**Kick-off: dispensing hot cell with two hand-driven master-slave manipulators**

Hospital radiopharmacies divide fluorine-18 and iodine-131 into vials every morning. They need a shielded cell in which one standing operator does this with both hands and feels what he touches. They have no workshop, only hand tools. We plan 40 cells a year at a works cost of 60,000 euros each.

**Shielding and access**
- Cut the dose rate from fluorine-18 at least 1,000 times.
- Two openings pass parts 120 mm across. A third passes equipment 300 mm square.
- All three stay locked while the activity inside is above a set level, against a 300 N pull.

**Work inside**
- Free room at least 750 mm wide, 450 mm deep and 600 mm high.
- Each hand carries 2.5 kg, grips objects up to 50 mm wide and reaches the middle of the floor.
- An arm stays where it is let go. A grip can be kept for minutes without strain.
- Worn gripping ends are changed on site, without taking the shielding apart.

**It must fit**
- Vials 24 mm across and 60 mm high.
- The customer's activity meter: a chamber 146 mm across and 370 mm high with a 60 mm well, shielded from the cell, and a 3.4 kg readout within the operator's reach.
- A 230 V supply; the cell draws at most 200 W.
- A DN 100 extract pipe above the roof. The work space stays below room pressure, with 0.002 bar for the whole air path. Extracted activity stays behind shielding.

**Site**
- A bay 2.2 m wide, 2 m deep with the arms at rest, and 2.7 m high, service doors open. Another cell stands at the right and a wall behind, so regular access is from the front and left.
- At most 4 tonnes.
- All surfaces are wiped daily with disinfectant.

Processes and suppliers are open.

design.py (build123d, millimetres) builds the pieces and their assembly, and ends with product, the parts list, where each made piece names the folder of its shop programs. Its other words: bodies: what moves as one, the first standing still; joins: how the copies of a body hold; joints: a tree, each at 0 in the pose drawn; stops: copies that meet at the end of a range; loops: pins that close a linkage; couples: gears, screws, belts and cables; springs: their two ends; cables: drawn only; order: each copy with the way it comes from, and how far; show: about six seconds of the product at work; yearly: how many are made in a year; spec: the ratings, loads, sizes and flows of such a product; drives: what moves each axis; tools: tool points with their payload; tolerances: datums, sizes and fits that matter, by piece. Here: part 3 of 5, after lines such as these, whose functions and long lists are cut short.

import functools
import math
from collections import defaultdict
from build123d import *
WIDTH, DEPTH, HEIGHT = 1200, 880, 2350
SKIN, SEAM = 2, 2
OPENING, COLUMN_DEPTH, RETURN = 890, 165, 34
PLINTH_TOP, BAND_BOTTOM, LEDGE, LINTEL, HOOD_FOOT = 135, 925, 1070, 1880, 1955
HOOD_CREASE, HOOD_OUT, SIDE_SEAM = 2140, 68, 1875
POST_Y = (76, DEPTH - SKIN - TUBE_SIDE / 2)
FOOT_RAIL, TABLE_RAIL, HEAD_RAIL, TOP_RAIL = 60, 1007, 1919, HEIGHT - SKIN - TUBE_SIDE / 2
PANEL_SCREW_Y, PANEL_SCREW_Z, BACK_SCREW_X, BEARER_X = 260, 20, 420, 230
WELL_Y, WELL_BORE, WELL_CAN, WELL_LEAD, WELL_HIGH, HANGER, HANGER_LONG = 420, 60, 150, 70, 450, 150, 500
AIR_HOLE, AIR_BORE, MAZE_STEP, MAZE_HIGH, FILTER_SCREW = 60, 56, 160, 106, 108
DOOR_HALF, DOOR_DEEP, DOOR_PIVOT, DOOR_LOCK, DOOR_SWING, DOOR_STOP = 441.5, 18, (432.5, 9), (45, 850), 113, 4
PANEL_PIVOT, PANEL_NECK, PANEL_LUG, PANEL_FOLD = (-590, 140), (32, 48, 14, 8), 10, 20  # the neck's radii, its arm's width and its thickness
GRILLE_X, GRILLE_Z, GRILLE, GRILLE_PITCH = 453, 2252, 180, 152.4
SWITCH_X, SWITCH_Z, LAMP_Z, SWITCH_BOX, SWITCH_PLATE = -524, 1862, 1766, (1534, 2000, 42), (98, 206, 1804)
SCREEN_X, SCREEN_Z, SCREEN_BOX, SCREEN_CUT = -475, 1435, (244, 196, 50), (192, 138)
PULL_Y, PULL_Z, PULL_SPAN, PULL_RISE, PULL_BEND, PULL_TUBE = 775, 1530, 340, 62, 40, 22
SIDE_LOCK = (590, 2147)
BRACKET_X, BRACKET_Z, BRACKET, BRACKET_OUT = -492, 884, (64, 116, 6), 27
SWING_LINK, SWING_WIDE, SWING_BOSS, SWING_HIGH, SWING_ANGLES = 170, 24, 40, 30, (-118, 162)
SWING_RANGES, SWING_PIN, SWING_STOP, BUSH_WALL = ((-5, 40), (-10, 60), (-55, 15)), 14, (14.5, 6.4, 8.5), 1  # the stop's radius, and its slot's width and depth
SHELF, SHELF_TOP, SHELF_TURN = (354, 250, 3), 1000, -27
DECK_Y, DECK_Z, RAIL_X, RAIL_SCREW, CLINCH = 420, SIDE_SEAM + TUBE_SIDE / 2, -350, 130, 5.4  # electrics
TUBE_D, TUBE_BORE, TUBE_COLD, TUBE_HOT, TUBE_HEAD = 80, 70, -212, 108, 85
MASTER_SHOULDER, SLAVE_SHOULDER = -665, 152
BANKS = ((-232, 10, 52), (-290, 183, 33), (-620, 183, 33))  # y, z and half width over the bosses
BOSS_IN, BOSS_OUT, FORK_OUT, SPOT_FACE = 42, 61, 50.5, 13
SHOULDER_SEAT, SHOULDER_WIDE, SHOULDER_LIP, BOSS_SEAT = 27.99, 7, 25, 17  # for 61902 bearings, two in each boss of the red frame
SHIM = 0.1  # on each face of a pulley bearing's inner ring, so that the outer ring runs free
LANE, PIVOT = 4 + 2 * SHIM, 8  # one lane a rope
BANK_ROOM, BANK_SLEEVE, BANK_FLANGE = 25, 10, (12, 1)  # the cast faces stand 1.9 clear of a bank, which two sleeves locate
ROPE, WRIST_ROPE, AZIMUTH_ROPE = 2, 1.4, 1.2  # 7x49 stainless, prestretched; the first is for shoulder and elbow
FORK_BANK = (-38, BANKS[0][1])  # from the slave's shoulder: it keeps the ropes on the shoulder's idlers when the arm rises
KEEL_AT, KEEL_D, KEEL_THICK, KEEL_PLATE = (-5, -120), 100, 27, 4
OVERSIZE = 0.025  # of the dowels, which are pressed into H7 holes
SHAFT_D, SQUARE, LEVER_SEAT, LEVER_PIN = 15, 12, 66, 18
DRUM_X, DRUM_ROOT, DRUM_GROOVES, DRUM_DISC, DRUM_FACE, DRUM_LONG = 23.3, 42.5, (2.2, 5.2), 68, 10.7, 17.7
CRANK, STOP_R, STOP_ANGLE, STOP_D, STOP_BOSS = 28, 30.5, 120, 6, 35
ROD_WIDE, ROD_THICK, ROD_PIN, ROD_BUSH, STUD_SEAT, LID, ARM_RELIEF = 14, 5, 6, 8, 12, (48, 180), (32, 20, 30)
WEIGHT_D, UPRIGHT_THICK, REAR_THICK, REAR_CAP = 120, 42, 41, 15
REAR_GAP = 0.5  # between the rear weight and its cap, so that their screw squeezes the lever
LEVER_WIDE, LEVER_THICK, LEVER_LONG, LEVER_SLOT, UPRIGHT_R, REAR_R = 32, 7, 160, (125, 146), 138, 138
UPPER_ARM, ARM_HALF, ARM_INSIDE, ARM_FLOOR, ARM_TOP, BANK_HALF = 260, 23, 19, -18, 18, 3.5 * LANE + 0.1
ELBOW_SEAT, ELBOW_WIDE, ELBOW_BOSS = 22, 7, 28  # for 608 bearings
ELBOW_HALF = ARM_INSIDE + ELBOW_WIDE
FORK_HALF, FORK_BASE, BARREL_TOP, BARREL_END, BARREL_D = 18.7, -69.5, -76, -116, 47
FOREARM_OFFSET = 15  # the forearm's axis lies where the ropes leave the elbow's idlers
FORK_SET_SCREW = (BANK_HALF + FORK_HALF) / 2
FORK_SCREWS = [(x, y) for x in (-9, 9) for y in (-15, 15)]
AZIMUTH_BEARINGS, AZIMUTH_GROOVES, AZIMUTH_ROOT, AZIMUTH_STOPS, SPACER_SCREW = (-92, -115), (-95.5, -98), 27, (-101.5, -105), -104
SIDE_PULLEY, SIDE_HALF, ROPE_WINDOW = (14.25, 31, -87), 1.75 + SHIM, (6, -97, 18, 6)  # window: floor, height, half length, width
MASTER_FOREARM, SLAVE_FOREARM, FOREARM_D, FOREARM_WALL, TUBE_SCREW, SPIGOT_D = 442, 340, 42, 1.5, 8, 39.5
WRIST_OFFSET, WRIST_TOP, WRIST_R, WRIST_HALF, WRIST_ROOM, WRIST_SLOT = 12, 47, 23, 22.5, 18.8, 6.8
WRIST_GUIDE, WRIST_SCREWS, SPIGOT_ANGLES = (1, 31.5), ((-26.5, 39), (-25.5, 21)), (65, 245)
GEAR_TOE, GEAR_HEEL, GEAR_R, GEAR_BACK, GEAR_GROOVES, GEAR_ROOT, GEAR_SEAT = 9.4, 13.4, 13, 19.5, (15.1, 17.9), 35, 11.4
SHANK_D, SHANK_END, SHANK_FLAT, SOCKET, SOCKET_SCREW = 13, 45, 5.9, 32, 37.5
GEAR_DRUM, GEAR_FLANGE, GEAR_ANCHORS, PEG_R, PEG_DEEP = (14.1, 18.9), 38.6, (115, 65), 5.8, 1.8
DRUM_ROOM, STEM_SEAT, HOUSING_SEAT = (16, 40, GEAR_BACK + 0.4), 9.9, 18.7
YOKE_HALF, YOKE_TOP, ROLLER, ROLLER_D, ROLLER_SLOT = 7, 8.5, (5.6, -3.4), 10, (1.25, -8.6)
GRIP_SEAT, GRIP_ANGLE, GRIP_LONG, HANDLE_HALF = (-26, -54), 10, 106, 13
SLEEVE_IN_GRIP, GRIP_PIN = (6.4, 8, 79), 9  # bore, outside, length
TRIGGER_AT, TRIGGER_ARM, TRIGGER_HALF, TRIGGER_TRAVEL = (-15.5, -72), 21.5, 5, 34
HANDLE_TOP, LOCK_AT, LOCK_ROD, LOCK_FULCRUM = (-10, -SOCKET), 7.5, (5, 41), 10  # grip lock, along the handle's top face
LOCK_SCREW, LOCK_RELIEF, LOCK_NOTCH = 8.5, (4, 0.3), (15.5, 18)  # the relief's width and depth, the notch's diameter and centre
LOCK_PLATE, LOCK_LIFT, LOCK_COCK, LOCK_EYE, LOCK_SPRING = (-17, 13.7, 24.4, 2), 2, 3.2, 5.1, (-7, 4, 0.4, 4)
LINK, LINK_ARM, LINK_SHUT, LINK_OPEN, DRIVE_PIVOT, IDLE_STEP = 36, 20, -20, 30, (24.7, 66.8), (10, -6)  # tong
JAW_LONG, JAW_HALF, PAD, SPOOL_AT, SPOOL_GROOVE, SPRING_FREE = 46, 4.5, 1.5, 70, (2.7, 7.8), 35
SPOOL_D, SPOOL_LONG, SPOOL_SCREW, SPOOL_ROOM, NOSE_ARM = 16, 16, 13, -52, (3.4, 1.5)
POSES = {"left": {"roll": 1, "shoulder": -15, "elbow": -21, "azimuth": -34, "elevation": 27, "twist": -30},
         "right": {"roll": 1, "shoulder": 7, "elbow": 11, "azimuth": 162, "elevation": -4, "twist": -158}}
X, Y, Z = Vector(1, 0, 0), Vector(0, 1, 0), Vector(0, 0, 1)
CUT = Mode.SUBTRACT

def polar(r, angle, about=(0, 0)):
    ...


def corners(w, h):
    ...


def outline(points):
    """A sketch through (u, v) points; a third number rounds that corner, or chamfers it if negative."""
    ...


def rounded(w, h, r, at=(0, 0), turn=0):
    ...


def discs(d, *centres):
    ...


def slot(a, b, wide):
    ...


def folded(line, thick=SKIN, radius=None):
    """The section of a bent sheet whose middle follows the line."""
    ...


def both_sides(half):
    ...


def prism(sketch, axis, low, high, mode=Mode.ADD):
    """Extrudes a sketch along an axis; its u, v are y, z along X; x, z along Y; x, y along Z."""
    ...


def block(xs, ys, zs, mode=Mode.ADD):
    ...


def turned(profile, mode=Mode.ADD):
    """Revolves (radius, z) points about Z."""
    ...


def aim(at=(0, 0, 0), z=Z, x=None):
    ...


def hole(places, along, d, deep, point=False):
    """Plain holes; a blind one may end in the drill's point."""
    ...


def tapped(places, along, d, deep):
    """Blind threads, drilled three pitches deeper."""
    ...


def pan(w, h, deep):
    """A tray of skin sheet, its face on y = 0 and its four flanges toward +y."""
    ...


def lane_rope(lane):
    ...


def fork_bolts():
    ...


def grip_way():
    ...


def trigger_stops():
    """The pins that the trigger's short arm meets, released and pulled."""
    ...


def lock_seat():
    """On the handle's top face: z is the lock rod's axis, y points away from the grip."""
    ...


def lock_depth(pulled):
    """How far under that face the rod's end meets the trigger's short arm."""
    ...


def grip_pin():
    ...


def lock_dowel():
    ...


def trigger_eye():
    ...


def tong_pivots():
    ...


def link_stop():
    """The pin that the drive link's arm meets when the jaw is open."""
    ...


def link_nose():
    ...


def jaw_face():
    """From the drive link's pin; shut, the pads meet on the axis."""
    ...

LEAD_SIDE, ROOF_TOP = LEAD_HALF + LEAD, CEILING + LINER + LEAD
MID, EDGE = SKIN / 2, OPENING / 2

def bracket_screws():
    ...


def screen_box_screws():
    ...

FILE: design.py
def panel_screws(upper):
    levels = (SIDE_SEAM + PANEL_SCREW_Z, TOP_RAIL + PANEL_SCREW_Z) if upper else (FOOT_RAIL - PANEL_SCREW_Z, TABLE_RAIL + PANEL_SCREW_Z, SIDE_SEAM - PANEL_SCREW_Z)
    return [(sum(POST_Y) / 2 + y, z) for y in (-PANEL_SCREW_Y, PANEL_SCREW_Y) for z in levels]


def panel_span(upper):
    return (SIDE_SEAM + SEAM, HEIGHT - SKIN - SEAM) if upper else (SEAM, SIDE_SEAM - SEAM)


def make_side_panel(upper):
    with BuildPart() as panel:
        block((0, SKIN), (COLUMN_DEPTH + SEAM, DEPTH), panel_span(upper))
        hole([(0, *p) for p in panel_screws(upper)], X, 5, SKIN)
    return panel.part


def make_side_door(upper, holes, d):
    """A fold behind the rear post stiffens its free edge."""
    with BuildPart() as panel:
        prism(folded([(MID, COLUMN_DEPTH + SEAM), (MID, DEPTH + MID), (PANEL_FOLD, DEPTH + MID)]), "Z", *panel_span(upper))
        hole([(0, *p) for p in holes], X, d, SKIN)
    return panel.part


def pull_feet():
    return [(PULL_Y, PULL_Z + side * PULL_SPAN / 2) for side in (-1, 1)]


def make_left_panel():
    return make_side_door(False, pull_feet(), 9)


def make_right_panel():
    return make_side_panel(False)


def make_left_top_panel():
    return make_side_door(True, [SIDE_LOCK], 22)


def make_right_top_panel():
    return make_side_panel(True)


BACK_RAILS = (FOOT_RAIL, TABLE_RAIL, TOP_RAIL)


def make_back_panel():
    with BuildPart() as panel:
        block((PANEL_FOLD + SEAM - WIDTH / 2, WIDTH / 2 - SKIN), (DEPTH - SKIN, DEPTH), (SEAM, HEIGHT - SKIN - SEAM))
        hole([(side * BACK_SCREW_X, DEPTH, z) for side in (-1, 1) for z in BACK_RAILS], -Y, 5, SKIN)
    return panel.part


DOOR_WIDE, DOOR_HIGH, DOOR_Z = DOOR_HALF - 1.5, BAND_BOTTOM - PLINTH_TOP - 3.5, (BAND_BOTTOM + PLINTH_TOP - 0.3) / 2
DOOR_X = DOOR_HALF - DOOR_WIDE / 2


def make_lower_door(side):
    with BuildPart() as door:
        pan(DOOR_WIDE, DOOR_HIGH, DOOR_DEEP)
        hole([(side * (DOOR_PIVOT[0] - DOOR_X), DOOR_PIVOT[1], -DOOR_HIGH / 2)], Z, 6.2, DOOR_HIGH)
        if side > 0:
            hole([(DOOR_LOCK[0] - DOOR_X, 0, DOOR_LOCK[1] - DOOR_Z)], Y, 22, SKIN)
    return door.part


def make_left_door():
    return make_lower_door(-1)


def make_right_door():
    return make_lower_door(1)


def make_door_stop():
    """Both doors shut against it, and the lock's cam turns behind it."""
    with BuildPart() as stop:
        prism(outline([(-30, BAND_BOTTOM), (-30, DOOR_LOCK[1] + 30, 10), (70, DOOR_LOCK[1] + 30, 10), (70, BAND_BOTTOM)]), "Y", DOOR_DEEP, DOOR_DEEP + DOOR_STOP)
    return stop.part


def make_door_tab():
    """On the left door; the right one shuts over it."""
    with BuildPart() as tab:
        prism(rounded(24, 80, 4), "Y", DOOR_DEEP, DOOR_DEEP + 3)
    return tab.part


def make_door_pin():
    with BuildPart() as pin:
        turned([(0, -10), (3, -10, -0.8), (3, 0), (4.5, 0), (4.5, 2, -0.5), (0, 2)])
    return pin.part


def make_grille():
    with BuildPart() as grille:
        with BuildSketch():
            RectangleRounded(GRILLE, GRILLE, 12)
            with Locations(*corners(GRILLE_PITCH, GRILLE_PITCH)):
                Circle(2.25, mode=CUT)
            for ring in range(1, 8):
                with PolarLocations(10 * ring, 7 * ring):
                    Circle(2.5, mode=CUT)
            Circle(2.5, mode=CUT)
        extrude(amount=SKIN)
    return grille.part


SWITCH_BOX_X, SWITCH_BOX_Z = -(WIDTH / 2 + EDGE) / 2, (SWITCH_BOX[0] + SWITCH_BOX[1]) / 2


def switch_screws():
    return corners(SWITCH_PLATE[0] - 12, SWITCH_PLATE[1] - 12)


def make_switch_box():
    low, high, deep = SWITCH_BOX
    lean = HOOD_OUT / (HOOD_CREASE - HOOD_FOOT) * (high - HOOD_FOOT)
    with BuildPart() as box:
        pan(WIDTH / 2 - EDGE, high - low, deep)
        prism(outline([(deep, HOOD_FOOT - SWITCH_BOX_Z - 2), (deep - lean - 0.5, high - SWITCH_BOX_Z - SKIN - 2), (deep - lean - 0.5, high - SWITCH_BOX_Z), (deep, high - SWITCH_BOX_Z)]), "X", -100, 100, CUT)
        prism(rounded(70, 176, 5, (SWITCH_X - SWITCH_BOX_X, SWITCH_PLATE[2] - SWITCH_BOX_Z)), "Y", 0, SKIN, CUT)
        hole([(SWITCH_X - SWITCH_BOX_X + x, 0, SWITCH_PLATE[2] - SWITCH_BOX_Z + z) for x, z in switch_screws()], Y, CLINCH, SKIN)
    return box.part


def make_switch_plate():
    with BuildPart() as plate:
        prism(rounded(*SWITCH_PLATE[:2], 4), "Z", 0, SKIN)
        hole([(*p, 0) for p in switch_screws()], Z, 4.5, SKIN)
        hole([(0, z - SWITCH_PLATE[2], 0) for z in (SWITCH_Z, LAMP_Z)], Z, 22.3, SKIN)  # 22 mm control holes, IEC 60947-5-1
    return plate.part


def screen_screws():
    return corners(SCREEN_BOX[0] - 22, SCREEN_BOX[1] - 22)


def make_screen_box():
    with BuildPart() as box:
        pan(*SCREEN_BOX)
        prism(rounded(SCREEN_CUT[0] + 12, SCREEN_CUT[1] + 12, 4), "Y", 0, SKIN, CUT)
        hole([(x, 0, z) for x, z in screen_screws()], Y, CLINCH, SKIN)
    return box.part


def make_screen_back():
    with BuildPart() as plate:
        prism(rounded(SCREEN_BOX[0] - 2 * SKIN, SCREEN_BOX[1] - 2 * SKIN, 2, (SCREEN_X, SCREEN_Z)), "Y", -SKIN, 0)
        hole([(SWITCH_X, 0, SCREEN_Z)], -Y, 34, SKIN)
        hole([(x, 0, z) for x, z in screen_box_screws()], -Y, 4.5, SKIN)
    return plate.part


def make_screen_plate():
    with BuildPart() as plate:
        prism(rounded(SCREEN_BOX[0] - 6, SCREEN_BOX[1] - 6, 4), "Z", 0, SKIN)
        prism(rounded(*SCREEN_CUT, 1), "Z", 0, SKIN, CUT)  # the 7-inch panel's cut-out
        hole([(*p, 0) for p in screen_screws()], Z, 4.5, SKIN)
    return plate.part


def make_pull_handle():
    with BuildPart() as pull:
        with BuildLine(Plane.XZ):
            FilletPolyline((-PULL_SPAN / 2, 0), (-PULL_SPAN / 2, PULL_RISE), (PULL_SPAN / 2, PULL_RISE), (PULL_SPAN / 2, 0), radius=PULL_BEND)
        with BuildSketch(), Locations((-PULL_SPAN / 2, 0)):
            Circle(PULL_TUBE / 2)
        sweep()
        tapped([(side * PULL_SPAN / 2, 0, 0) for side in (-1, 1)], Z, 8, 14)
    return pull.part


# ---------------------------------------------------------------- shelf

def make_bracket_plate():
    with BuildPart() as plate:
        prism(rounded(*BRACKET[:2], 4), "Z", 0, BRACKET[2])
        hole([(x - BRACKET_X, z - BRACKET_Z, 0) for x, z in bracket_screws()], Z, 5.5, BRACKET[2])
    return plate.part


def make_bracket_backing():
    """Carries the shelf's moment out to the column's folds."""
    with BuildPart() as plate:
        prism(rounded(WIDTH / 2 - EDGE - 12, BRACKET[1], 4, (SWITCH_BOX_X - BRACKET_X, 0)), "Z", 0, BRACKET[2])
        hole([(x - BRACKET_X, z - BRACKET_Z, 0) for x, z in bracket_screws()], Z, 5, BRACKET[2])
    return plate.part


def swing_eye(at, angle, swing):
    """Cuts, from z = 0 down, the seat of a pivot's bushes and the slot whose ends meet the stop pin."""
    r, wide, deep = SWING_STOP
    spare = math.degrees((wide - STOP_D - 0.1) / 2 / r)
    hole([(*at, 0)], -Z, SWING_PIN + 2 * BUSH_WALL, SWING_HIGH)
    with BuildSketch() as arc:
        with BuildLine(mode=Mode.PRIVATE) as line:
            CenterArc(at, r, angle + swing[0] + spare, swing[1] - swing[0] - 2 * spare)
        SlotArc(line.line.edge(), wide)
    prism(arc.sketch, "Z", -deep, 0, CUT)


def make_bracket_lug():
    back = BRACKET_OUT - BRACKET[2]
    with BuildPart() as lug:
        prism(discs(SWING_BOSS) + rounded(SWING_BOSS, back, 0, (0, back / 2)), "Z", -SWING_HIGH, 0)
        swing_eye((0, 0), SWING_ANGLES[0], SWING_RANGES[0])
    return lug.part


def make_swing_link():
    with BuildPart() as link:
        with BuildSketch() as plan:
            add([rounded(SWING_LINK, SWING_WIDE, 0, (SWING_LINK / 2, 0)), discs(SWING_BOSS, (0, 0), (SWING_LINK, 0))])
            fillet(plan.vertices().filter_by(lambda v: abs(abs(v.Y) - SWING_WIDE / 2) < 0.01), 8)
        extrude(amount=-SWING_HIGH)
        hole([(0, 0, 0)], -Z, SWING_PIN, SWING_HIGH)
        hole([(SWING_STOP[0], 0, -SWING_HIGH)], Z, STOP_D, 12, point=True)
        swing_eye((SWING_LINK, 0), SWING_ANGLES[1] - SWING_ANGLES[0], SWING_RANGES[1])
    return link.part


def make_shelf_pin():
    """Is pressed into the upper member, and turns in the lower one's bushes; its end washer squeezes an O-ring, whose drag keeps the setting."""
    tight, free, end = SWING_PIN / 2 + 0.02, SWING_PIN / 2 - 0.015, -SWING_HIGH - 2 * BUSH_WALL - 2
    with BuildPart() as pin:
        turned([(0, end), (free, end, -0.5), (free, 0), (tight, 0.5), (tight, SWING_HIGH, -0.8), (0, SWING_HIGH)])
        tapped([(0, 0, end)], Z, 8, 14)
    return pin.part


SWING_Z = BRACKET_Z + 6
POST_HIGH = SHELF_TOP - SHELF[2] - SWING_Z - 2 * SWING_HIGH - 3 * BUSH_WALL


def make_shelf_post():
    with BuildPart() as post:
        turned([(0, 0), (SWING_BOSS / 2, 0, -1), (SWING_BOSS / 2, POST_HIGH), (0, POST_HIGH)])
        hole([(0, 0, 0)], Z, SWING_PIN, SWING_HIGH + 1, point=True)
        hole([(SWING_STOP[0], 0, 0)], Z, STOP_D, 12, point=True)
    return post.part


def make_shelf():
    wide, deep, thick = SHELF
    with BuildPart() as shelf:
        with BuildSketch(Plane.XY.offset(-thick)):
            RectangleRounded(wide, deep, 5)
            with Locations((-wide / 2 + 48, 0), (wide / 2 - 48, 0)), GridLocations(0, 14, 1, 16):
                SlotOverall(68, 6, mode=CUT)
        extrude(amount=thick)
    return shelf.part


# ---------------------------------------------------------------- bought units; panel units stand on z = 0, facing +z

READOUT_FACE = Pos(0, -50, 58) * Rot(70, 0, 0)


def make_readout():
    with BuildPart() as case:
        prism(outline([(-132, 0), (122, 0), (122, 22, 8), (92, 34), (52, 205, 20), (0, 170), (-12, 58), (2, 34, 14), (-70, 30, 30), (-104, 16, 20), (-132, 13, 5)]), "X", -74, 74)
        block((-56, 56), (-140, -5), (14, 42), CUT)
        prism(rounded(92, 6, 1, (-2, 5)), "Y", -132, -129, CUT)  # the vent, with its row of slots
        for k in range(8):
            prism(rounded(7, 4, 0, (11 * k - 40.5, 5)), "Y", -129, -123, CUT)
        hole([(-30, -95, 14)], -Z, 30, 2)
        with BuildPart(mode=Mode.PRIVATE) as head:
            prism(rounded(212, 204, 16, (0, 102)), "Z", -46, 0)
            fillet(head.faces().sort_by(Axis.Z)[0].edges(), 12)
            fillet(head.faces().sort_by(Axis.Z)[-1].edges(), 4)
            prism(rounded(214, 206, 17, (0, 102)) - rounded(210, 202, 15, (0, 102)), "Z", -9, -8, CUT)  # the case's seam
            prism(rounded(184, 150, 8, (0, 122)), "Z", 0, 3)
            prism(rounded(156, 116, 2, (0, 126)), "Z", 0, 3, CUT)
            prism(rounded(16, 26, 2, (-82, 24)), "Z", 0, 3)
        add(READOUT_FACE * head.part)
    return case.part


def make_readout_screen():
    with BuildPart() as screen:
        prism(rounded(154, 114, 2, (0, 126)), "Z", 0, 1)
    return screen.part


def make_touch_panel():
    with BuildPart() as panel:
        prism(rounded(200, 146, 5), "Z", 0, 6)
        prism(rounded(*SCREEN_CUT, 1), "Z", -28, 0)
        prism(rounded(154, 88, 1, (0, 3)), "Z", 5, 6, CUT)
    return panel.part


def make_touch_screen():
    with BuildPart() as screen:
        prism(rounded(154, 88, 1, (0, 3)), "Z", 5, 5.8)
    return screen.part


def make_switch_front():
    with BuildPart() as front:
        prism(rounded(64, 64, 4), "Z", 0, 8)
        prism(discs(22), "Z", -12, 0)
    return front.part


def make_switch_knob():
    with BuildPart() as knob:
        turned([(0, 8), (30, 8), (29, 26, 1), (26, 26), (25, 13), (0, 13)])
        prism(outline([(-5, -26), (5, -26), (5, 12), (0, 22), (-5, 12)]), "Z", 13, 32)
    return knob.part


def make_switch_body():
    with BuildPart() as body:
        prism(rounded(48, 48, 4), "Z", -56, -8)
        hole([(0, 0, -8)], -Z, 22, 4)
    return body.part


def make_lamp_holder():
    with BuildPart() as lamp:
        turned([(0, -50), (11, -50), (11, 0), (33, 0), (33, 1.5), (14.5, 1.5), (14.5, 6), (0, 6)])
    return lamp.part


def make_lamp_lens():
    with BuildPart() as lens:
        turned([(0, 6), (13, 6), (13, 16, 5), (0, 16)])
    return lens.part


def make_lock():
    with BuildPart() as lock:
        prism(slot((0, -11), (0, 11), 30), "Z", 0, 4)
        prism(discs(22), "Z", -22, 0)
        hole([(0, 0, 4)], -Z, 10, 26)
    return lock.part


def make_lock_wing():
    with BuildPart() as wing:
        prism(slot((0, -16), (0, 16), 8), "Z", 4.05, 16)
        prism(discs(9.9), "Z", -22.2, 4.05)
        prism(rounded(7, 7, 1), "Z", -25, -22.2)
        tapped([(0, 0, -25)], Z, 5, 12)
    return wing.part


def make_lock_cam():
    with BuildPart() as cam:
        prism(slot((0, 0), (0, 37), 16), "Z", -25.2, -22.2)
        prism(rounded(7, 7, 1), "Z", -25.2, -22.2, CUT)
    return cam.part


def make_lock_ring():
    return make_nut(22, 27, 6)


def make_fan():
    with BuildPart() as fan:
        prism(rounded(GRILLE, GRILLE, 8), "Z", -65, 0)
        hole([(0, 0, 0)], -Z, 170, 65)
        prism(discs(60), "Z", -65, -6)
        for k in range(4):
            prism(rounded(176, 5, 0, turn=45 * k), "Z", -65, -60)
        hole([(*p, 0) for p in corners(GRILLE_PITCH, GRILLE_PITCH)], -Z, 4, 16)
    return fan.part


def make_din_rail():  # top-hat rail 35 x 7.5, EN 60715
    with BuildPart() as rail:
        prism(outline(both_sides([(13.5, 0), (13.5, 6.5), (17.5, 6.5), (17.5, 7.5), (12.5, 7.5), (12.5, 1)])), "X", -150, 150)
        hole([(side * RAIL_SCREW, 0, 0) for side in (-1, 1)], Z, 4.5, 1)
    return rail.part


def make_rail_unit(wide, high):
    with BuildPart() as unit:
        block((-wide / 2, wide / 2), (-45, 45), (3.5, high))
        block((-wide, wide), (-17.5, 17.5), (0, 7.5), CUT)
    return unit.part


def make_breaker():
    return make_rail_unit(36, 75)


def make_power_supply():
    return make_rail_unit(40, 108)


def make_controller():
    return make_rail_unit(90, 82)


def make_terminals():
    return make_rail_unit(42, 48)


def make_pressure_alarm():
    """Has its own battery, so that it also sounds in a power cut."""
    return make_rail_unit(34, 48)


def make_ceiling_unit(long, wide, high, pitch):
    with BuildPart() as unit:
        prism(rounded(pitch + 16, wide, 3), "Z", -3, 0)
        prism(rounded(long, wide, 3), "Z", -high, 0)
        hole([(side * pitch / 2, 0, 0) for side in (-1, 1)], -Z, 8, 3)
    return unit.part


def make_chamber_lamp():
    return make_ceiling_unit(260, 30, 22, 280)


def make_detector():
    return make_ceiling_unit(48, 40, 34, 64)


EXTRACT_HIGH, FILTER_HIGH, FILTER_FOOT, MAZE_TOP = 220, 120, 4, ROOF_TOP + MAZE_HIGH
FILTER_PORT = (40, -87, 20)  # the tip of the inlet filter's hose nipple


def filter_box(side, high):
    """Two ears take its screws; the gasket under it isn't drawn."""
    prism(rounded(side, side, 10), "Z", 0, high)
    prism(rounded(2 * FILTER_SCREW + 20, 60, 8), "Z", 0, FILTER_FOOT)
    hole([(way * FILTER_SCREW, 0, 0) for way in (-1, 1)], Z, 7, FILTER_FOOT)


def make_extract_unit():
    with BuildPart() as unit:
        filter_box(190, EXTRACT_HIGH)
        prism(discs(99), "Z", EXTRACT_HIGH, EXTRACT_HIGH + 30)
        hole([(0, 0, 0)], Z, AIR_BORE, EXTRACT_HIGH + 30)
    return unit.part


def make_extract_filter():
    """Screws into the duct's end, so that the activity that it collects stays inside the lead."""
    with BuildPart() as cartridge:
        turned([(25.2, -50), (55, -50, 5), (55, 0), (AIR_BORE / 2, 0), (AIR_BORE / 2, 12), (25.2, 12)])
    return cartridge.part


def make_inlet_filter():
    with BuildPart() as unit:
        filter_box(150, FILTER_HIGH)
        prism(discs(6, (FILTER_PORT[0], FILTER_PORT[2])), "Y", FILTER_PORT[1], -74)
        hole([(0, 0, 0)], Z, AIR_BORE, FILTER_HIGH)
    return unit.part


def make_extract_duct():
    return make_ring(99.1, 101, HEIGHT - MAZE_TOP - EXTRACT_HIGH)


def make_gland():
    with BuildPart() as gland:
        turned([(6, -10), (10, -10), (10, 0), (13, 0), (13, 6), (11, 6), (11, 18, -2), (6, 18)])
    return gland.part


def make_grommet():
    with BuildPart() as grommet:
        turned([(9.5, -SKIN - 2), (12.9, -SKIN - 2), (13.7, -SKIN), (12.5, -SKIN), (12.5, 0), (15.5, 0), (15.5, 2, 1), (9.5, 2)])
    return grommet.part


def make_vial():
    with BuildPart() as vial:
        turned([(0, 0), (12, 0, 1.5), (12, 48, 4), (8, 53), (8, 56), (10, 56), (10, 60), (6.3, 60), (6.3, 52), (11, 47), (11, 1), (0, 1)])
    return vial.part


# ---------------------------------------------------------------- standard parts

def make_ring(bore, d, high, low=0, inner=(), outer=()):
    with BuildPart() as ring:
        turned([(bore / 2, low, *inner), (d / 2, low, *outer), (d / 2, high, *outer), (bore / 2, high, *inner)])
    return ring.part


def make_disc(d, high):
    with BuildPart() as disc:
        prism(discs(d), "Z", 0, high)
    return disc.part


def make_bush(bore, long):
    """A flanged composite bush, as pressed in; its flange seats on z = 0."""
    r = bore / 2
    with BuildPart() as bush:
        turned([(r, BUSH_WALL - long), (r + BUSH_WALL, BUSH_WALL - long, -0.3), (r + BUSH_WALL, 0), (r + 4, 0), (r + 4, BUSH_WALL), (r, BUSH_WALL, 0.9)])
    return bush.part


BEARINGS = {"Roll": ("61816-2RS", 80, 100, 10, 150), "Shoulder": ("61902-2Z, static rating 2250 N,", 15, 28, SHOULDER_WIDE, 16), "Azimuth": ("61806-2Z", 30, 42, 7, 25),
            "Elbow": ("608-2Z, static rating 1370 N,", 8, ELBOW_SEAT, ELBOW_WIDE, 12),
            "Idler": ("618/8 open, static rating 710 N,", 8, 16, 4, 3), "Heavy idler": ("618/8 V open, full complement of 13 balls, static rating 1030 N,", 8, 16, 4, 3.2),
            "Gear": ("618/6 open, static rating 440 N,", 6, 13, 3.5, 1.9), "Wrist": ("MR106-2Z", 6, 10, 3, 0.8)}  # name, bore, outside, width, grams


def make_inner_ring(kind):
    _, bore, d, wide, _ = BEARINGS[kind]
    return make_ring(bore, bore + 0.33 * (d - bore), wide, inner=[-0.05 * wide])


def make_outer_ring(kind):
    """With the shields or the cage, which lie 0.1 under the faces."""
    _, bore, d, wide, _ = BEARINGS[kind]
    gap, land = (bore + 0.33 * (d - bore) + 0.06) / 2, (bore + 0.75 * (d - bore)) / 2
    with BuildPart() as ring:
        turned([(gap, 0.1), (land, 0.1), (land, 0), (d / 2, 0, -0.05 * wide), (d / 2, wide, -0.05 * wide), (land, wide), (land, wide - 0.1), (gap, wide - 0.1)])
    return ring.part


def make_whole_bearing(kind):
    # A pulley's bearing, both rings of the catalogue's width, and the two shims on its inner ring are drawn as one piece
    _, bore, d, wide, _ = BEARINGS[kind]
    race, half = (bore + 0.25 * (d - bore)) / 2, wide / 2
    with BuildPart() as bearing:
        turned([(bore / 2, -half - SHIM), (race, -half - SHIM), (race, -half), (d / 2, -half), (d / 2, half), (race, half), (race, half + SHIM), (bore / 2, half + SHIM)])
    return bearing.part


def hex_socket(across, top, deep):
    with BuildSketch(Plane.XY.offset(top - deep)) as key:
        RegularPolygon(across / 2, 6, major_radius=False)
    extrude(key.sketch, amount=deep + 1, mode=CUT)


def make_screw(name):
    """Cap (ISO 4762), button (ISO 7380), countersunk (ISO 10642) or set screw (ISO 4026)."""
    kind, size = name.split()[0], name.split()[-1]
    d, long = map(float, size[1:].split("x"))
    r = d / 2
    cap, key = {2.5: (4.5, 2), 3: (5.5, 2.5), 4: (7, 3), 5: (8.5, 4), 6: (10, 5), 8: (13, 6), 10: (16, 8)}[d]
    head, top = {"Cap": ([(r, 0), (cap / 2, 0), (cap / 2, d, -0.1 * d)], d),
                 "Button": ([(r, 0), ((0.95 if d < 6 else 0.875) * d, 0), ((0.95 if d < 6 else 0.875) * d, 0.08 * d), (0.72 * d, 0.42 * d, 0.6 * d), (0.39 * d, 0.55 * d)], 0.55 * d),
                 "Countersunk": ([(r, -0.62 * d), (1.12 * d, 0)], 0), "Set": ([(r, 0)], 0)}[kind]
    with BuildPart() as screw:
        turned([(0, -long), (r, -long, -0.12 * d), *head, (0, top)])
        hex_socket(key if kind == "Cap" else r if kind == "Set" else 0.8 * key, top, 0.4 * d)
    return screw.part


def make_dowel(name):
    """An oversize dowel, or an axle ground to f7 that bearings slide on to."""
    d, long = map(float, name.split()[-1].split("x"))
    r = (d + (OVERSIZE if name.startswith("Dowel") else -0.02)) / 2
    with BuildPart() as dowel:
        turned([(0, 0), (r, 0, -0.1 * d), (r, long, -0.1 * d), (0, long)])
    return dowel.part


def make_nut(d, across, high):
    with BuildPart() as nut:
        with BuildSketch():
            RegularPolygon(across / 2, 6, major_radius=False)
            Circle(d / 2, mode=CUT)
        extrude(amount=high)
    return nut.part


def make_lock_nut():
    """ISO 7040, M6."""
    with BuildPart() as nut:
        add(make_nut(6, 10, 5.2))
        turned([(3, 5.2), (4.7, 5.2), (4.7, 7, -0.7), (3, 7)])
    return nut.part


def make_clinch_nut():
    with BuildPart() as nut:
        turned([(2, -0.9), (CLINCH / 2, -0.9), (CLINCH / 2, 0), (3.95, 0), (3.95, 2), (2, 2)])
    return nut.part


def make_weld_stud():
    """ISO 13918 PT, M6 x 12."""
    with BuildPart() as stud:
        turned([(0, 0), (3.75, 0), (3.75, 1), (3, 1), (3, 12, -0.6), (0, 12)])
    return stud.part


def make_ring_terminal():
    with BuildPart() as terminal:
        prism(discs(12), "Z", 0, 0.8)
        block((0, 11), (-1.7, 1.7), (0, 0.8))
        prism(discs(4.9, (0, 2)), "X", 10.2, 21.5)
        hole([(0, 0, 0)], Z, 6.4, 0.8)
        hole([(21.5, 0, 2)], -X, 3.6, 9)
    return terminal.part


def make_o_ring(bore, cord):
    with BuildPart() as ring:
        Torus((bore + cord) / 2, cord / 2)
    return ring.part


def make_circlip():
    """DIN 471, 30 x 1.5."""
    with BuildPart() as clip:
        with BuildSketch():
            add([discs(34.2, (0, 0.7)), discs(5, (-4.1, -16.3), (4.1, -16.3))])
            add([discs(28.6), rounded(4.2, 20, 0, (0, -20)), discs(2, (-4.4, -16.8), (4.4, -16.8))], mode=CUT)
        extrude(amount=1.5)
    return clip.part

def make_hanger_rod():
    with BuildPart() as rod:
        prism(discs(10), "Z", -HANGER_LONG, 0)
    return rod.part


def make_clip(groove, d, thick, gap):
    with BuildPart() as clip:
        prism(discs(d), "Z", 0, thick)
        hole([(0, 0, 0)], Z, groove, thick)
        block((0, d), (-gap / 2, gap / 2), (0, thick), CUT)
    return clip.part


# ---------------------------------------------------------------- where each piece goes, what holds it, and in which order

PLACES, BODIES = defaultdict(list), defaultdict(list, cell=[])
JOINS, ORDER, JOINTS, STOPS, LOOPS, COUPLES, SPRINGS, CABLES, TOOLS = ([] for _ in range(9))


def listed(v):
    return [round(c, 5) for c in v]


def many(things):
    return things if isinstance(things, list) else [things]


class Link:
    """A frame that is fixed to one body."""

    def __init__(self, body, frame=Location()):
        self.body, self.frame = body, frame

    def then(self, at, body=None):
        return Link(body or self.body, self.frame * at)

    def point(self, p=(0, 0, 0)):
        return (self.frame * Pos(p)).position

    def way(self, v):
        return self.point(v) - self.point()


class Bench:
    """Steps of assembly; a named bench is a group that is built aside."""

    def __init__(self, name=None):
        self.name, self.steps = name, [] if name else ORDER

    def step(self, names, link, come, travel):
        way = {"path": [listed(link.way(v)) for v in come]} if isinstance(come, list) else {"from": listed(link.way(come).normalized()), "travel": travel}
        self.steps.append({"put": names, **(way if self.steps else {})})

    def place(self, link, piece, at, **joins):
        PLACES[piece].append(link.frame * at)
        name = f"{piece}-{len(PLACES[piece])}"
        BODIES[link.body].append(name)
        JOINS.extend([name, other, how] for how, others in joins.items() for other in many(others))
        return name

    def put(self, link, piece, at=Location(), come=Z, travel=40, **joins):
        names = [self.place(link, piece, place, **joins) for place in many(at)]
        self.step(names, link, come, travel)
        return names if isinstance(at, list) else names[0]

    def unit(self, link, pieces, at, come, travel, **joins):
        """The parts of one bought unit; the joins are those of the first."""
        names = [self.place(link, piece, at, **({} if k else joins)) for k, piece in enumerate(pieces)]
        self.step(names, link, come, travel)
        return names[0]

    def screws(self, link, piece, points, out, then=()):
        """then: the moves that bring them out of a narrow place."""
        # All screws are stainless A2-70; those of the arms go in with medium threadlocker
        long = int(piece.split("x")[-1]) + 4
        return self.put(link, piece, [aim(p, out) for p in points], [out * long, *then] if then else out, long)

    def dowel(self, link, size, start, along, into, come=None):
        return self.put(link, f"Dowel {size}", aim(start, along), come or along, float(size.split("x")[1]) + 4, press=into)

    def bearing(self, kind, outer, inner, at, come, travel, housing=(), shaft=()):
        """Its outer ring goes with one link and its inner ring with the other; at is in the outer one's frame."""
        # Small seats are drawn at their nominal size; their grip comes from the fit, k5 on a shaft and N7 in a bore
        names = [self.place(outer, f"{kind} bearing outer ring", at, press=housing or []), self.place(Link(inner.body, outer.frame), f"{kind} bearing inner ring", at, press=shaft or [])]
        self.step(names, outer, come, travel)
        return names

    def pulley(self, link, piece, at, come=X, travel=12, kind=None):
        bearing = self.put(link, f"{kind or piece} bearing", aim(at, X), come, travel)
        self.put(link, piece, aim(at, X), come, travel, **{"press" if piece == "Idler" else "glue": bearing})
        return bearing

    def bring(self, bench, link, come, travel=60):
        ORDER.append({"group": bench.name, "steps": bench.steps})
        self.step([f"@{bench.name}"], link, come, travel)


def join(how, piece, *others):
    JOINS.extend([piece, other, how] for other in others)


def joint(name, kind, on, moves, axis, at=(0, 0, 0), **words):
    JOINTS.append({"name": name, "type": kind, "on": on.body, "moves": moves.body, "at": listed(moves.point(at)), "axis": listed(moves.way(axis)), **words})
    return name


def hinge(name, *where, **words):
    return joint(name, "hinge", *where, **words)


def loop(a, b, at, axis, **words):
    LOOPS.append({"between": [a.body, b.body], "at": listed(a.point(at)), "axis": listed(a.way(axis)), **words})


def bank(name, link, lanes, y=0, z=0):
    """A stack of idlers, one a rope; it goes in on a short mandrel, which its pin pushes out. The shoulder's and elbow's ropes run on full-complement bearings."""
    stack = Bench(name)
    for lane in range(-(lanes // 2), lanes // 2 + 1):
        stack.pulley(link, "Idler", (lane * LANE, y, z), kind="Heavy idler" if lane_rope(lane) == ROPE else "Idler")
    return stack


class Limb:
    """The links of a master or a slave, from its shoulder to its hand."""

    def __init__(self, tube, side, role):
        pose, self.side, self.master, self.name = POSES[side], side, role == "master", f"{side} {role}"
        name, turn, self.pose = self.name, pose["elbow"] - pose["shoulder"], pose
        self.shoulder = tube.then(Pos(0, MASTER_SHOULDER if self.master else SLAVE_SHOULDER, 0))
        self.upper = self.shoulder.then(Rot(pose["shoulder"], 0, 0), f"{name} upper arm")
        self.crank = self.shoulder.then(Rot(pose["elbow"], 0, 0), f"{name} crank")
        self.rod = self.crank.then(Pos(0, 0, -CRANK) * Rot(-turn, 0, 0), f"{name} tie rod")
        self.elbow = self.upper.then(Pos(0, UPPER_ARM, 0) * Rot(turn, 0, 0), f"{name} elbow fork")
        self.fork = self.elbow.then(Rot(0, 0, 180 * self.master))
        self.barrel = self.fork.then(Pos(0, FOREARM_OFFSET, 0))
        self.spindle = self.barrel.then(Rot(0, 0, pose["azimuth"]), f"{name} forearm")
        self.forearm = self.spindle.then(Rot(0, 0, 180 * self.master))
        self.wrist = self.forearm.then(Pos(0, WRIST_OFFSET, -(MASTER_FOREARM if self.master else SLAVE_FOREARM)))
        self.yoke = self.wrist.then(Rot(pose["elevation"], 0, 0), f"{name} yoke")
        self.hand = self.yoke.then(Rot(0, 0, pose["twist"]), f"{name} hand")
        self.gears = {s: self.yoke.then(aim(z=s * X, x=s * Y) * Rot(0, 0, pose["twist"]), f"{name} {word} gear") for s, word in ((1, "right"), (-1, "left"))}
        self.trigger = self.hand.then(Pos(0, *TRIGGER_AT), f"{name} trigger")
        self.spool = self.hand.then(aim((0, 0, -SPOOL_AT), -Z), f"{name} spool")
        self.copy = {}


def build_wrist(limb):
    bench, wrist, yoke, hand, copy = Bench(f"{limb.name} wrist"), limb.wrist, limb.yoke, limb.hand, limb.copy
    block_ = bench.put(yoke, "Yoke")
    bench.put(yoke, "Grip roller", [aim((0, s * ROLLER[0], ROLLER[1]), X) for s in (1, -1)], Z, 16)
    for s in (-1, 1):
        bench.dowel(yoke, "2x14", (-7, s * ROLLER[0], ROLLER[1]), X, block_)
        copy["twist stop"] = bench.dowel(yoke, "2x6", (s * (GEAR_TOE - 6.3), 0, PEG_R), s * X, block_)
    trunnions = {s: bench.put(yoke, "Trunnion", aim(z=s * X), s * X, 10, press=block_) for s in (1, -1)}
    wide = BEARINGS["Gear"][3]
    aside = Bench(f"{limb.name} output gear unit")
    copy["output"] = aside.put(hand, "Output gear", aim(z=-Z, x=-X))
    aside.bearing("Gear", hand, yoke, Pos(0, 0, -STEM_SEAT - wide), Z, 10, copy["output"], block_)
    bench.bring(aside, hand, -Z, 45)  # a tube through the shank presses on the inner ring
    bench.bearing("Wrist", hand, yoke, Pos(0, 0, -SHANK_END), -Z, 10, copy["output"], block_)
    bench.put(yoke, "E-clip", Pos(0, 0, -SHANK_END - 0.7), -X, 10)
    seats = {}
    for s, gear in limb.gears.items():
        aside = Bench(f"{gear.body} unit")
        copy[s] = aside.put(gear, "Side gear")
        copy["peg", s] = aside.dowel(gear, "2x4", (0, -PEG_R, GEAR_TOE + PEG_DEEP), -Z, copy[s])
        for z in (GEAR_SEAT, GEAR_SEAT + wide):
            aside.bearing("Gear", gear, yoke, Pos(0, 0, z), Z, 10, copy[s], trunnions[s])
        bench.bring(aside, gear, Z, 20)
        bench.put(yoke, "Trunnion shim", aim((s * (GEAR_SEAT + 2 * wide), 0, 0), s * X), s * X, 8)
        seats[s] = bench.bearing("Wrist", wrist, yoke, aim((s * HOUSING_SEAT, 0, 0), s * X), s * X, 8, shaft=trunnions[s])[0]
    left = copy["housing"] = bench.put(wrist, "Left wrist half", come=-X, travel=30, press=seats[-1])  # each half goes on its bearing warmed to 100 C
    bench.put(wrist, "Axle 6x45", aim((-WRIST_HALF, *WRIST_GUIDE), X), X, 49, glue=left)
    for k in (-1, 0, 1):
        bench.pulley(wrist, "Guide pulley", (k * GEAR_GROOVES[0], *WRIST_GUIDE), X, 48)
        if k < 1:
            bench.put(wrist, "Guide spacer", aim(((k + 0.5) * GEAR_GROOVES[0], *WRIST_GUIDE), X), X, 48)
    bench.put(wrist, "Right wrist half", come=X, travel=30, press=seats[1])
    bench.screws(wrist, "Cap screw M3x20", [(12, *p) for p in WRIST_SCREWS], X)
    return bench


def fit_grip_lock(bench, limb, body):
    top, (at, _, _, sunk) = limb.hand.then(lock_seat().location), LOCK_SPRING
    slide = top.then(Pos(0, 0, -lock_depth(0)), f"{limb.side} grip lock")
    bench.put(top, "Lock spring", Pos(0, at, -sunk), Z, 10)
    plate = bench.put(top, "Lock plate", Pos(0, 0, LOCK_LIFT) * Rot(-LOCK_COCK, 0, 0), Z, 10)
    heads = LOCK_LIFT + LOCK_PLATE[3] / 2 - LOCK_FULCRUM * math.tan(math.radians(LOCK_COCK))
    bench.screws(top, "Button screw M3x8", [(side * LOCK_SCREW, LOCK_FULCRUM, heads) for side in (1, -1)], Z)
    rod = bench.put(slide, "Lock rod", travel=45)
    bench.dowel(limb.hand, "3x26", lock_dowel(), X, body)
    joint(slide.body, "slide", top, slide, -Z, range=[0, lock_depth(TRIGGER_TRAVEL) - lock_depth(0)], after={f"{limb.side} grip": TRIGGER_TRAVEL}, holds_by=[plate, rod])


def build_handle(limb):
    bench, aside, hand = Bench(f"{limb.name} handle"), Bench(f"{limb.name} trigger unit"), limb.hand
    trigger = limb.copy["trigger"] = aside.put(limb.trigger, "Trigger")
    aside.put(limb.trigger, "Trigger sheave", aim((0, *trigger_eye()), X), Y, 15)
    aside.dowel(limb.trigger, "4x10", (-TRIGGER_HALF, *trigger_eye()), X, trigger)
    body = bench.put(hand, "Handle body")
    bench.bring(aside, hand, -Z, 45)
    _, *limb.copy["trigger stops"] = [bench.dowel(hand, f"4x{long}", (HANDLE_HALF - long, *at), X, body) for at, long in zip((TRIGGER_AT, *trigger_stops()), (26, 10, 26))]
    fit_grip_lock(bench, limb, body)
    bench.dowel(hand, "3x12", grip_pin() - grip_way() * 6, grip_way(), body)
    seat = Vector(0, *GRIP_SEAT)
    bench.put(hand, "Grip", aim(seat, grip_way(), X), grip_way(), 15)
    bench.put(hand, "Grip sleeve", aim(seat, grip_way()), grip_way(), GRIP_LONG + 4)
    bench.put(hand, "Grip washer", aim(seat + grip_way() * SLEEVE_IN_GRIP[2], grip_way()), grip_way(), 32)
    bench.screws(hand, "Cap screw M6x90", [seat + grip_way() * (SLEEVE_IN_GRIP[2] + 1.6)], grip_way())
    return bench


def build_tong(limb):
    bench, hand, name = Bench(f"{limb.name} tong"), limb.hand, limb.name
    body = bench.put(hand, "Tong body")
    bench.put(limb.spool, "Spool", travel=20)
    spring = bench.put(limb.spool, "Tong spring", aim(z=-Z), -Z, 40)
    SPRINGS.append({"copy": spring, "from": [hand.body, listed(hand.point((0, 0, -SHANK_END)))], "to": [limb.spool.body, listed(limb.spool.point())]})
    joint(f"{name} pull", "slide", hand, limb.spool, -Z)
    for word, turn in (("first", 0), ("second", 180)):
        flat = hand.then(Rot(0, 0, turn) * aim(z=Y, x=X))
        links = [flat.then(Pos(*pivot) * Rot(0, 0, -LINK_OPEN), f"{name} {word} {kind} link") for pivot, kind in zip(tong_pivots(), ("drive", "idle"))]
        jaw = links[0].then(Pos(0, LINK, 0) * Rot(0, 0, LINK_OPEN), f"{name} {word} jaw")
        for link, piece, pivot in zip(links, ("Drive link", "Idle link"), tong_pivots()):
            bench.put(link, piece, come=Vector(polar(1, LINK_OPEN)), travel=40)
            bench.dowel(flat, "3x10", (*pivot, -5), Z, body)
            hinge(link.body, hand, link, Z)
        bench.dowel(flat, "3x10", (*link_stop(), -5), Z, body)
        finger = bench.put(jaw, "Jaw", come=Vector(polar(1, 90 - LINK_OPEN)), travel=20)
        for at in ((0, 0), IDLE_STEP):
            bench.dowel(jaw, "3x8", (*at, -4), Z, finger)
        bench.put(jaw, "Jaw pad", aim((jaw_face(), JAW_LONG - 14.5, 0), -X, Z), -X, 6, glue=finger)
        hinge(jaw.body, links[0], jaw, Z)
        loop(links[1], jaw, (0, LINK, 0), Z)
        loop(Link(limb.spool.body, links[0].frame), links[0], (*link_nose(), 0), Z, type="slot", along=listed(flat.way(X)))
    bench.screws(limb.spool, "Set screw M3x12", [(0, 6, SPOOL_SCREW)], Y)
    reach = DRIVE_PIVOT[1] + LINK + JAW_LONG - 15
    TOOLS.append({"on": body, "at": listed(hand.point((0, 0, -reach))), "payload_kg": 2.5})
    return bench


def build_limb(limb):
    """Forearm, wrist and hand are joined to the upper arm on the bench."""
    bench, copy = Bench(f"{limb.name} arm"), limb.copy
    upper, elbow, fork, barrel, spindle, hand = limb.upper, limb.elbow, limb.fork, limb.barrel, limb.spindle, limb.hand
    shaft = bench.put(spindle, "Azimuth spindle")
    bench.bearing("Azimuth", barrel, spindle, Pos(0, 0, AZIMUTH_BEARINGS[1]), Z, 40, shaft=shaft)
    for z in AZIMUTH_STOPS:
        copy["azimuth pin"] = bench.dowel(spindle, "2.5x6", (0, 12, z), Y, shaft)
    spacer = bench.put(barrel, "Azimuth spacer")
    bench.bearing("Azimuth", barrel, spindle, Pos(0, 0, AZIMUTH_BEARINGS[0]), Z, 15, shaft=shaft)
    bench.put(spindle, "Circlip", Pos(0, 0, AZIMUTH_BEARINGS[0] + 7), Z, 8)
    count = len(PLACES["Azimuth bearing outer ring"])
    housing = bench.put(barrel, "Azimuth barrel", press=[f"Azimuth bearing outer ring-{count - k}" for k in (0, 1)])
    for way in (X, -X):
        bench.screws(barrel, "Button screw M3x5", [way * BARREL_D / 2 + Z * SPACER_SCREW], way)
    for z in AZIMUTH_STOPS:
        copy["azimuth stop"] = bench.dowel(barrel, "2.5x8", (0, 8 - BARREL_D / 2, z), -Y, [housing, spacer])
    cheeks = bench.put(fork, "Elbow fork")
    bench.screws(barrel, "Cap screw M4x12", [(*p, FORK_BASE) for p in FORK_SCREWS], Z)
    x, y, z = SIDE_PULLEY
    bench.put(barrel, "Side pulley pin", aim((0, y, z), X), X, 35)
    for s in (1, -1):
        bench.pulley(barrel, "Side pulley", (s * x, y, z), s * X)
        bench.screws(barrel, "Button screw M4x6", [(s * (x + SIDE_HALF), y, z)], s * X)
    bench.put(elbow, "Elbow stud", aim((0, 0, -CRANK), -X), -X, 45, glue=cheeks)
    bench.put(spindle, "Master forearm" if limb.master else "Slave forearm", come=-Z, travel=25)
    bench.bring(build_wrist(limb), spindle, -Z, 25)
    for angle in SPIGOT_ANGLES:
        bench.screws(spindle, "Button screw M3x6", [(*polar(FOREARM_D / 2, angle), z) for z in (BARREL_END - 2 - TUBE_SCREW, WRIST_TOP + TUBE_SCREW - (MASTER_FOREARM if limb.master else SLAVE_FOREARM))], Vector(polar(1, angle)))
    if not limb.master:
        bench.put(hand, "Tong boot", Pos(0, 0, -SOCKET), -Z, 25)
    bench.bring(build_handle(limb) if limb.master else build_tong(limb), hand, -Z, 25)
    flat, long = SHANK_FLAT, 6 if limb.master else 4
    bench.screws(hand, f"Set screw M4x{long}", [(-flat - long, 0, -SOCKET_SCREW)], -X)
    bench.bring(bank(f"{limb.name} elbow bank", elbow, 7), elbow, Z, 35)
    copy["arm"] = bench.put(upper, "Upper arm", come=-Y, travel=55)
    bench.put(upper, "Arm lid", travel=10, glue=copy["arm"])
    pin = bench.put(elbow, "Elbow pin", aim(z=X), X, 2 * ELBOW_HALF + 4)
    for s in (1, -1):
        bench.bearing("Elbow", upper, elbow, aim((s * ARM_INSIDE, UPPER_ARM, 0), s * X), s * X, 10, copy["arm"])
        bench.screws(elbow, "Button screw M5x8", [(s * ELBOW_HALF, 0, 0)], s * X)
    bench.screws(fork, "Set screw M2.5x6", [(FORK_SET_SCREW, 0, PIVOT / 2 + 5.995)], Z)
    bench.bring(bank(f"{limb.name} shoulder bank", upper, 7), upper, Z, 40)
    copy["shoulder drum"] = bench.put(upper, "Shoulder drum", aim((DRUM_X, 0, 0), X, Y), X, 10)
    copy["elbow drum"] = bench.put(limb.crank, "Elbow drum", aim((-DRUM_X, 0, 0), -X, Y), -X, 10)
    face = DRUM_X + DRUM_FACE
    aside, flat = Bench(f"{limb.name} rod"), limb.rod.then(aim((-face - 0.15, 0, 0), -X, Y))
    rod = aside.put(flat, "Tie rod")
    aside.put(flat, "Rod bush", [Pos(x, 0, ROD_THICK / 2) for x in (0, UPPER_ARM)], Z, 10, press=rod)
    bench.bring(aside, flat, Z, 15)
    for link in (limb.crank, elbow):
        bench.put(link, "Washer M3", aim((-face - ROD_THICK - 0.3, 0, -CRANK), -X), -X, 5)
        bench.screws(link, "Button screw M3x6", [(-face - ROD_THICK - 0.8, 0, -CRANK)], -X)
    return bench


def hang_limb(bench, limb, housing, seats):
    """The limb goes between the shoulder's cheeks, and a stub shaft with its bearings into it from each side."""
    role, upper, crank = "Master" if limb.master else "Slave", limb.upper, limb.crank
    bench.bring(build_limb(limb), limb.shoulder, [Vector(0, 30, -45), -Z * 150] if limb.master else Y, 70)
    shafts = []
    for s, link, motion, across in ((1, upper, "shoulder", Z), (-1, crank, "elbow", Y)):
        aside = Bench(f"{limb.name} {motion} shaft unit")
        shaft = aside.put(link, f"{role} {motion} shaft", aim(z=s * X, x=across))
        for x in seats[::-1]:
            if x != seats[-1]:
                aside.put(link, "Shaft spacer", aim((s * (x + SHOULDER_WIDE), 0, 0), s * X), -s * X, 50)
            aside.bearing("Shoulder", limb.shoulder, link, aim((s * x, 0, 0), s * X), -s * X, 50, housing, shaft)
        if s > 0:
            aside.put(upper, "Axle 8x75", aim((BANK_HALF + 16, 0, 0), -X), -X, 79, glue=shaft)
        bench.bring(aside, link, s * X, 120 if s > 0 else 50)  # the seat is warmed to 80 C, and a tube pushes on the outer ring
        shafts.append(shaft)
    for s, link in ((1, upper), (-1, crank)):
        window = [Y * 110, Z * 100, -X * 120] if limb.master and s < 0 else ()
        bench.screws(link, "Set screw M4x5", [(s * (DRUM_X + DRUM_LONG - 3.5), SQUARE / 2 + 4.98, 0)], Y, window)
    return shafts


def build_balance(bench, limb, shafts):
    """The rear weight balances both upper arms, the upright one both forearms."""
    rear, upright = limb.upper.then(aim((LEVER_SEAT, 0, 0), X, Z)), limb.crank.then(aim((-LEVER_SEAT, 0, 0), -X, -Y))
    for link, shaft in zip((rear, upright), shafts):
        lever = bench.put(link, "Weight lever", travel=35)
        bench.dowel(link, "4x32", (-16, 0, LEVER_PIN), X, [lever, shaft])
    bench.put(rear, "Rear weight", Pos(0, REAR_R, REAR_GAP), Z, 15)
    bench.put(rear, "Rear weight cap", aim((0, REAR_R, 0), -Z), Y, 80)
    bench.screws(rear, "Cap screw M6x30", [(0, REAR_R, 7 - REAR_CAP)], -Z, [-Z * 8, Y * 150])
    bench.put(upright, "Upright weight", Pos(0, UPRIGHT_R, LEVER_THICK), Z, 15)
    bench.screws(upright, "Cap screw M6x50", [(0, UPRIGHT_R, LEVER_THICK + UPRIGHT_THICK - 8)], Z)
    bench.put(upright, "Lock nut M6", aim((0, UPRIGHT_R, 0), -Z), -Z, 11)


def build_frame(tube, side):
    bench = Bench(f"{side} red frame")
    frame = bench.put(tube, "Red frame")
    for k, ((y, z, half), way) in enumerate(zip(BANKS, ([-Y * 70, -Z * 90], [Vector(0, -75, -75), -Z * 190], [Vector(0, 75, -75), -Z * 190]))):
        bench.bring(bank(f"{side} frame bank {k + 1}", tube, 11, y, z), tube, way)
        for s in (1, -1):
            bench.put(tube, "Corner sleeve" if k else "Nose sleeve", aim((0, y, z), s * X), s * X, 35)
        bench.put(tube, "Corner pin" if k else "Nose pin", aim((0, y, z), X), X, 2 * half + 5)
        for s in (1, -1):
            bench.screws(tube, "Button screw M5x8", [(s * (half + BANK_FLANGE[1]), y, z)], s * X)
    return bench, frame


def fit_slave_fork(bench, tube, limb):
    aside, shoulder, face = Bench(f"{limb.name} fork unit"), limb.shoulder, TUBE_HOT + 8
    fork = aside.put(shoulder, "Slave fork")
    aside.bring(bank(f"{limb.name} fork bank", shoulder, 7, *FORK_BANK), shoulder, -Y, 40)
    aside.put(shoulder, "Fork spacer", [aim((0, *FORK_BANK), way) for way in (X, -X)], -Y, 20)
    aside.put(shoulder, "Fork pin", aim((0, *FORK_BANK), X), X, 2 * FORK_OUT + 5)
    for s in (1, -1):
        aside.screws(shoulder, "Button screw M5x8", [(s * FORK_OUT, *FORK_BANK)], s * X)
    bench.bring(aside, tube, Y)
    aside = Bench(f"{limb.name} keel")
    plate = aside.put(tube, "Keel plate", Pos(0, face, 0))
    aside.put(tube, "Keel weight", aim((KEEL_AT[0], face + KEEL_PLATE, KEEL_AT[1]), Y), Y, weld=plate)
    bench.bring(aside, tube, -Z)
    bench.screws(tube, "Cap screw M4x16", [(x, face, z) for x, z in fork_bolts() if z > 0], Y)
    bench.screws(tube, "Cap screw M4x20", [(x, face + KEEL_PLATE, z) for x, z in fork_bolts() if z < 0], Y)
    return fork


# ---------------------------------------------------------------- ropes

class Wheel:
    """A pulley or drum that a rope passes anticlockwise about the axis; it leaves toward the link after, and is tied on where tied points."""

    def __init__(self, link, at, axis, r, after=None, least=0, tied=None):
        self.centre, self.axis, self.r, self.least = link.point(at), link.way(axis), r, least
        self.bodies, self.tied = [link.body, (after or link).body], tied and link.way(tied)

    def reversed(self):
        self.axis, self.bodies = -self.axis, self.bodies[::-1]
        return self

    def turn(self, v, angle):
        return v * math.cos(angle) + self.axis.cross(v) * math.sin(angle)

    def touch(self, point, sense):
        """Where a rope from (sense 1) or to (sense -1) the point meets the groove."""
        v = point - self.centre
        v -= self.axis * v.dot(self.axis)
        return self.centre + self.turn(v.normalized(), sense * math.acos(self.r / v.length)) * self.r if self.r else self.centre


def rope(d, master, slave, finish="stainless steel"):
    """Both lists run from an arm's end toward the through tube."""
    # A rope is two lengths. Each has one nipple, seated in its drum before that joint is closed; its bare tail is threaded on to the open red frame and swaged into the adjuster there
    # The nipples, and the eyes of the grip cord, aren't drawn
    wheels = master + [w.reversed() for w in slave[::-1]]
    ends = [[w.centre + w.tied * w.r if w.tied else w.centre] * 2 for w in wheels]
    for k in list(range(len(wheels) - 1)) * 6:
        ends[k][1] = wheels[k].touch(wheels[k + 1].centre if ends[k + 1][0] == ends[k + 1][1] else ends[k + 1][0], -1)
        ends[k + 1][0] = wheels[k + 1].touch(ends[k][1], 1)
    through = []
    for k, (w, (start, end)) in enumerate(zip(wheels, ends)):
        if not w.r:
            through.append([w.bodies[0], listed(start), listed((ends[min(k + 1, len(wheels) - 1)][0] - ends[max(k - 1, 0)][1]).normalized())])
            continue
        a, b = start - w.centre, end - w.centre
        wrap = math.atan2(a.cross(b).dot(w.axis), a.dot(b)) % math.tau
        wrap += math.tau * (math.degrees(wrap) < w.least)
        steps, shift = math.ceil(wrap / (math.pi / 3)), 1.1 * d * (wrap > 3.8 and not w.tied)
        for i in range(steps + 1):
            v = w.turn(a, wrap * i / steps)
            through.append([w.bodies[2 * i > steps], listed(w.centre + v + w.axis * shift * (i / steps - 0.5)), listed(w.axis.cross(v).normalized())])
    CABLES.append({"d": d, "finish": finish, "through": through})
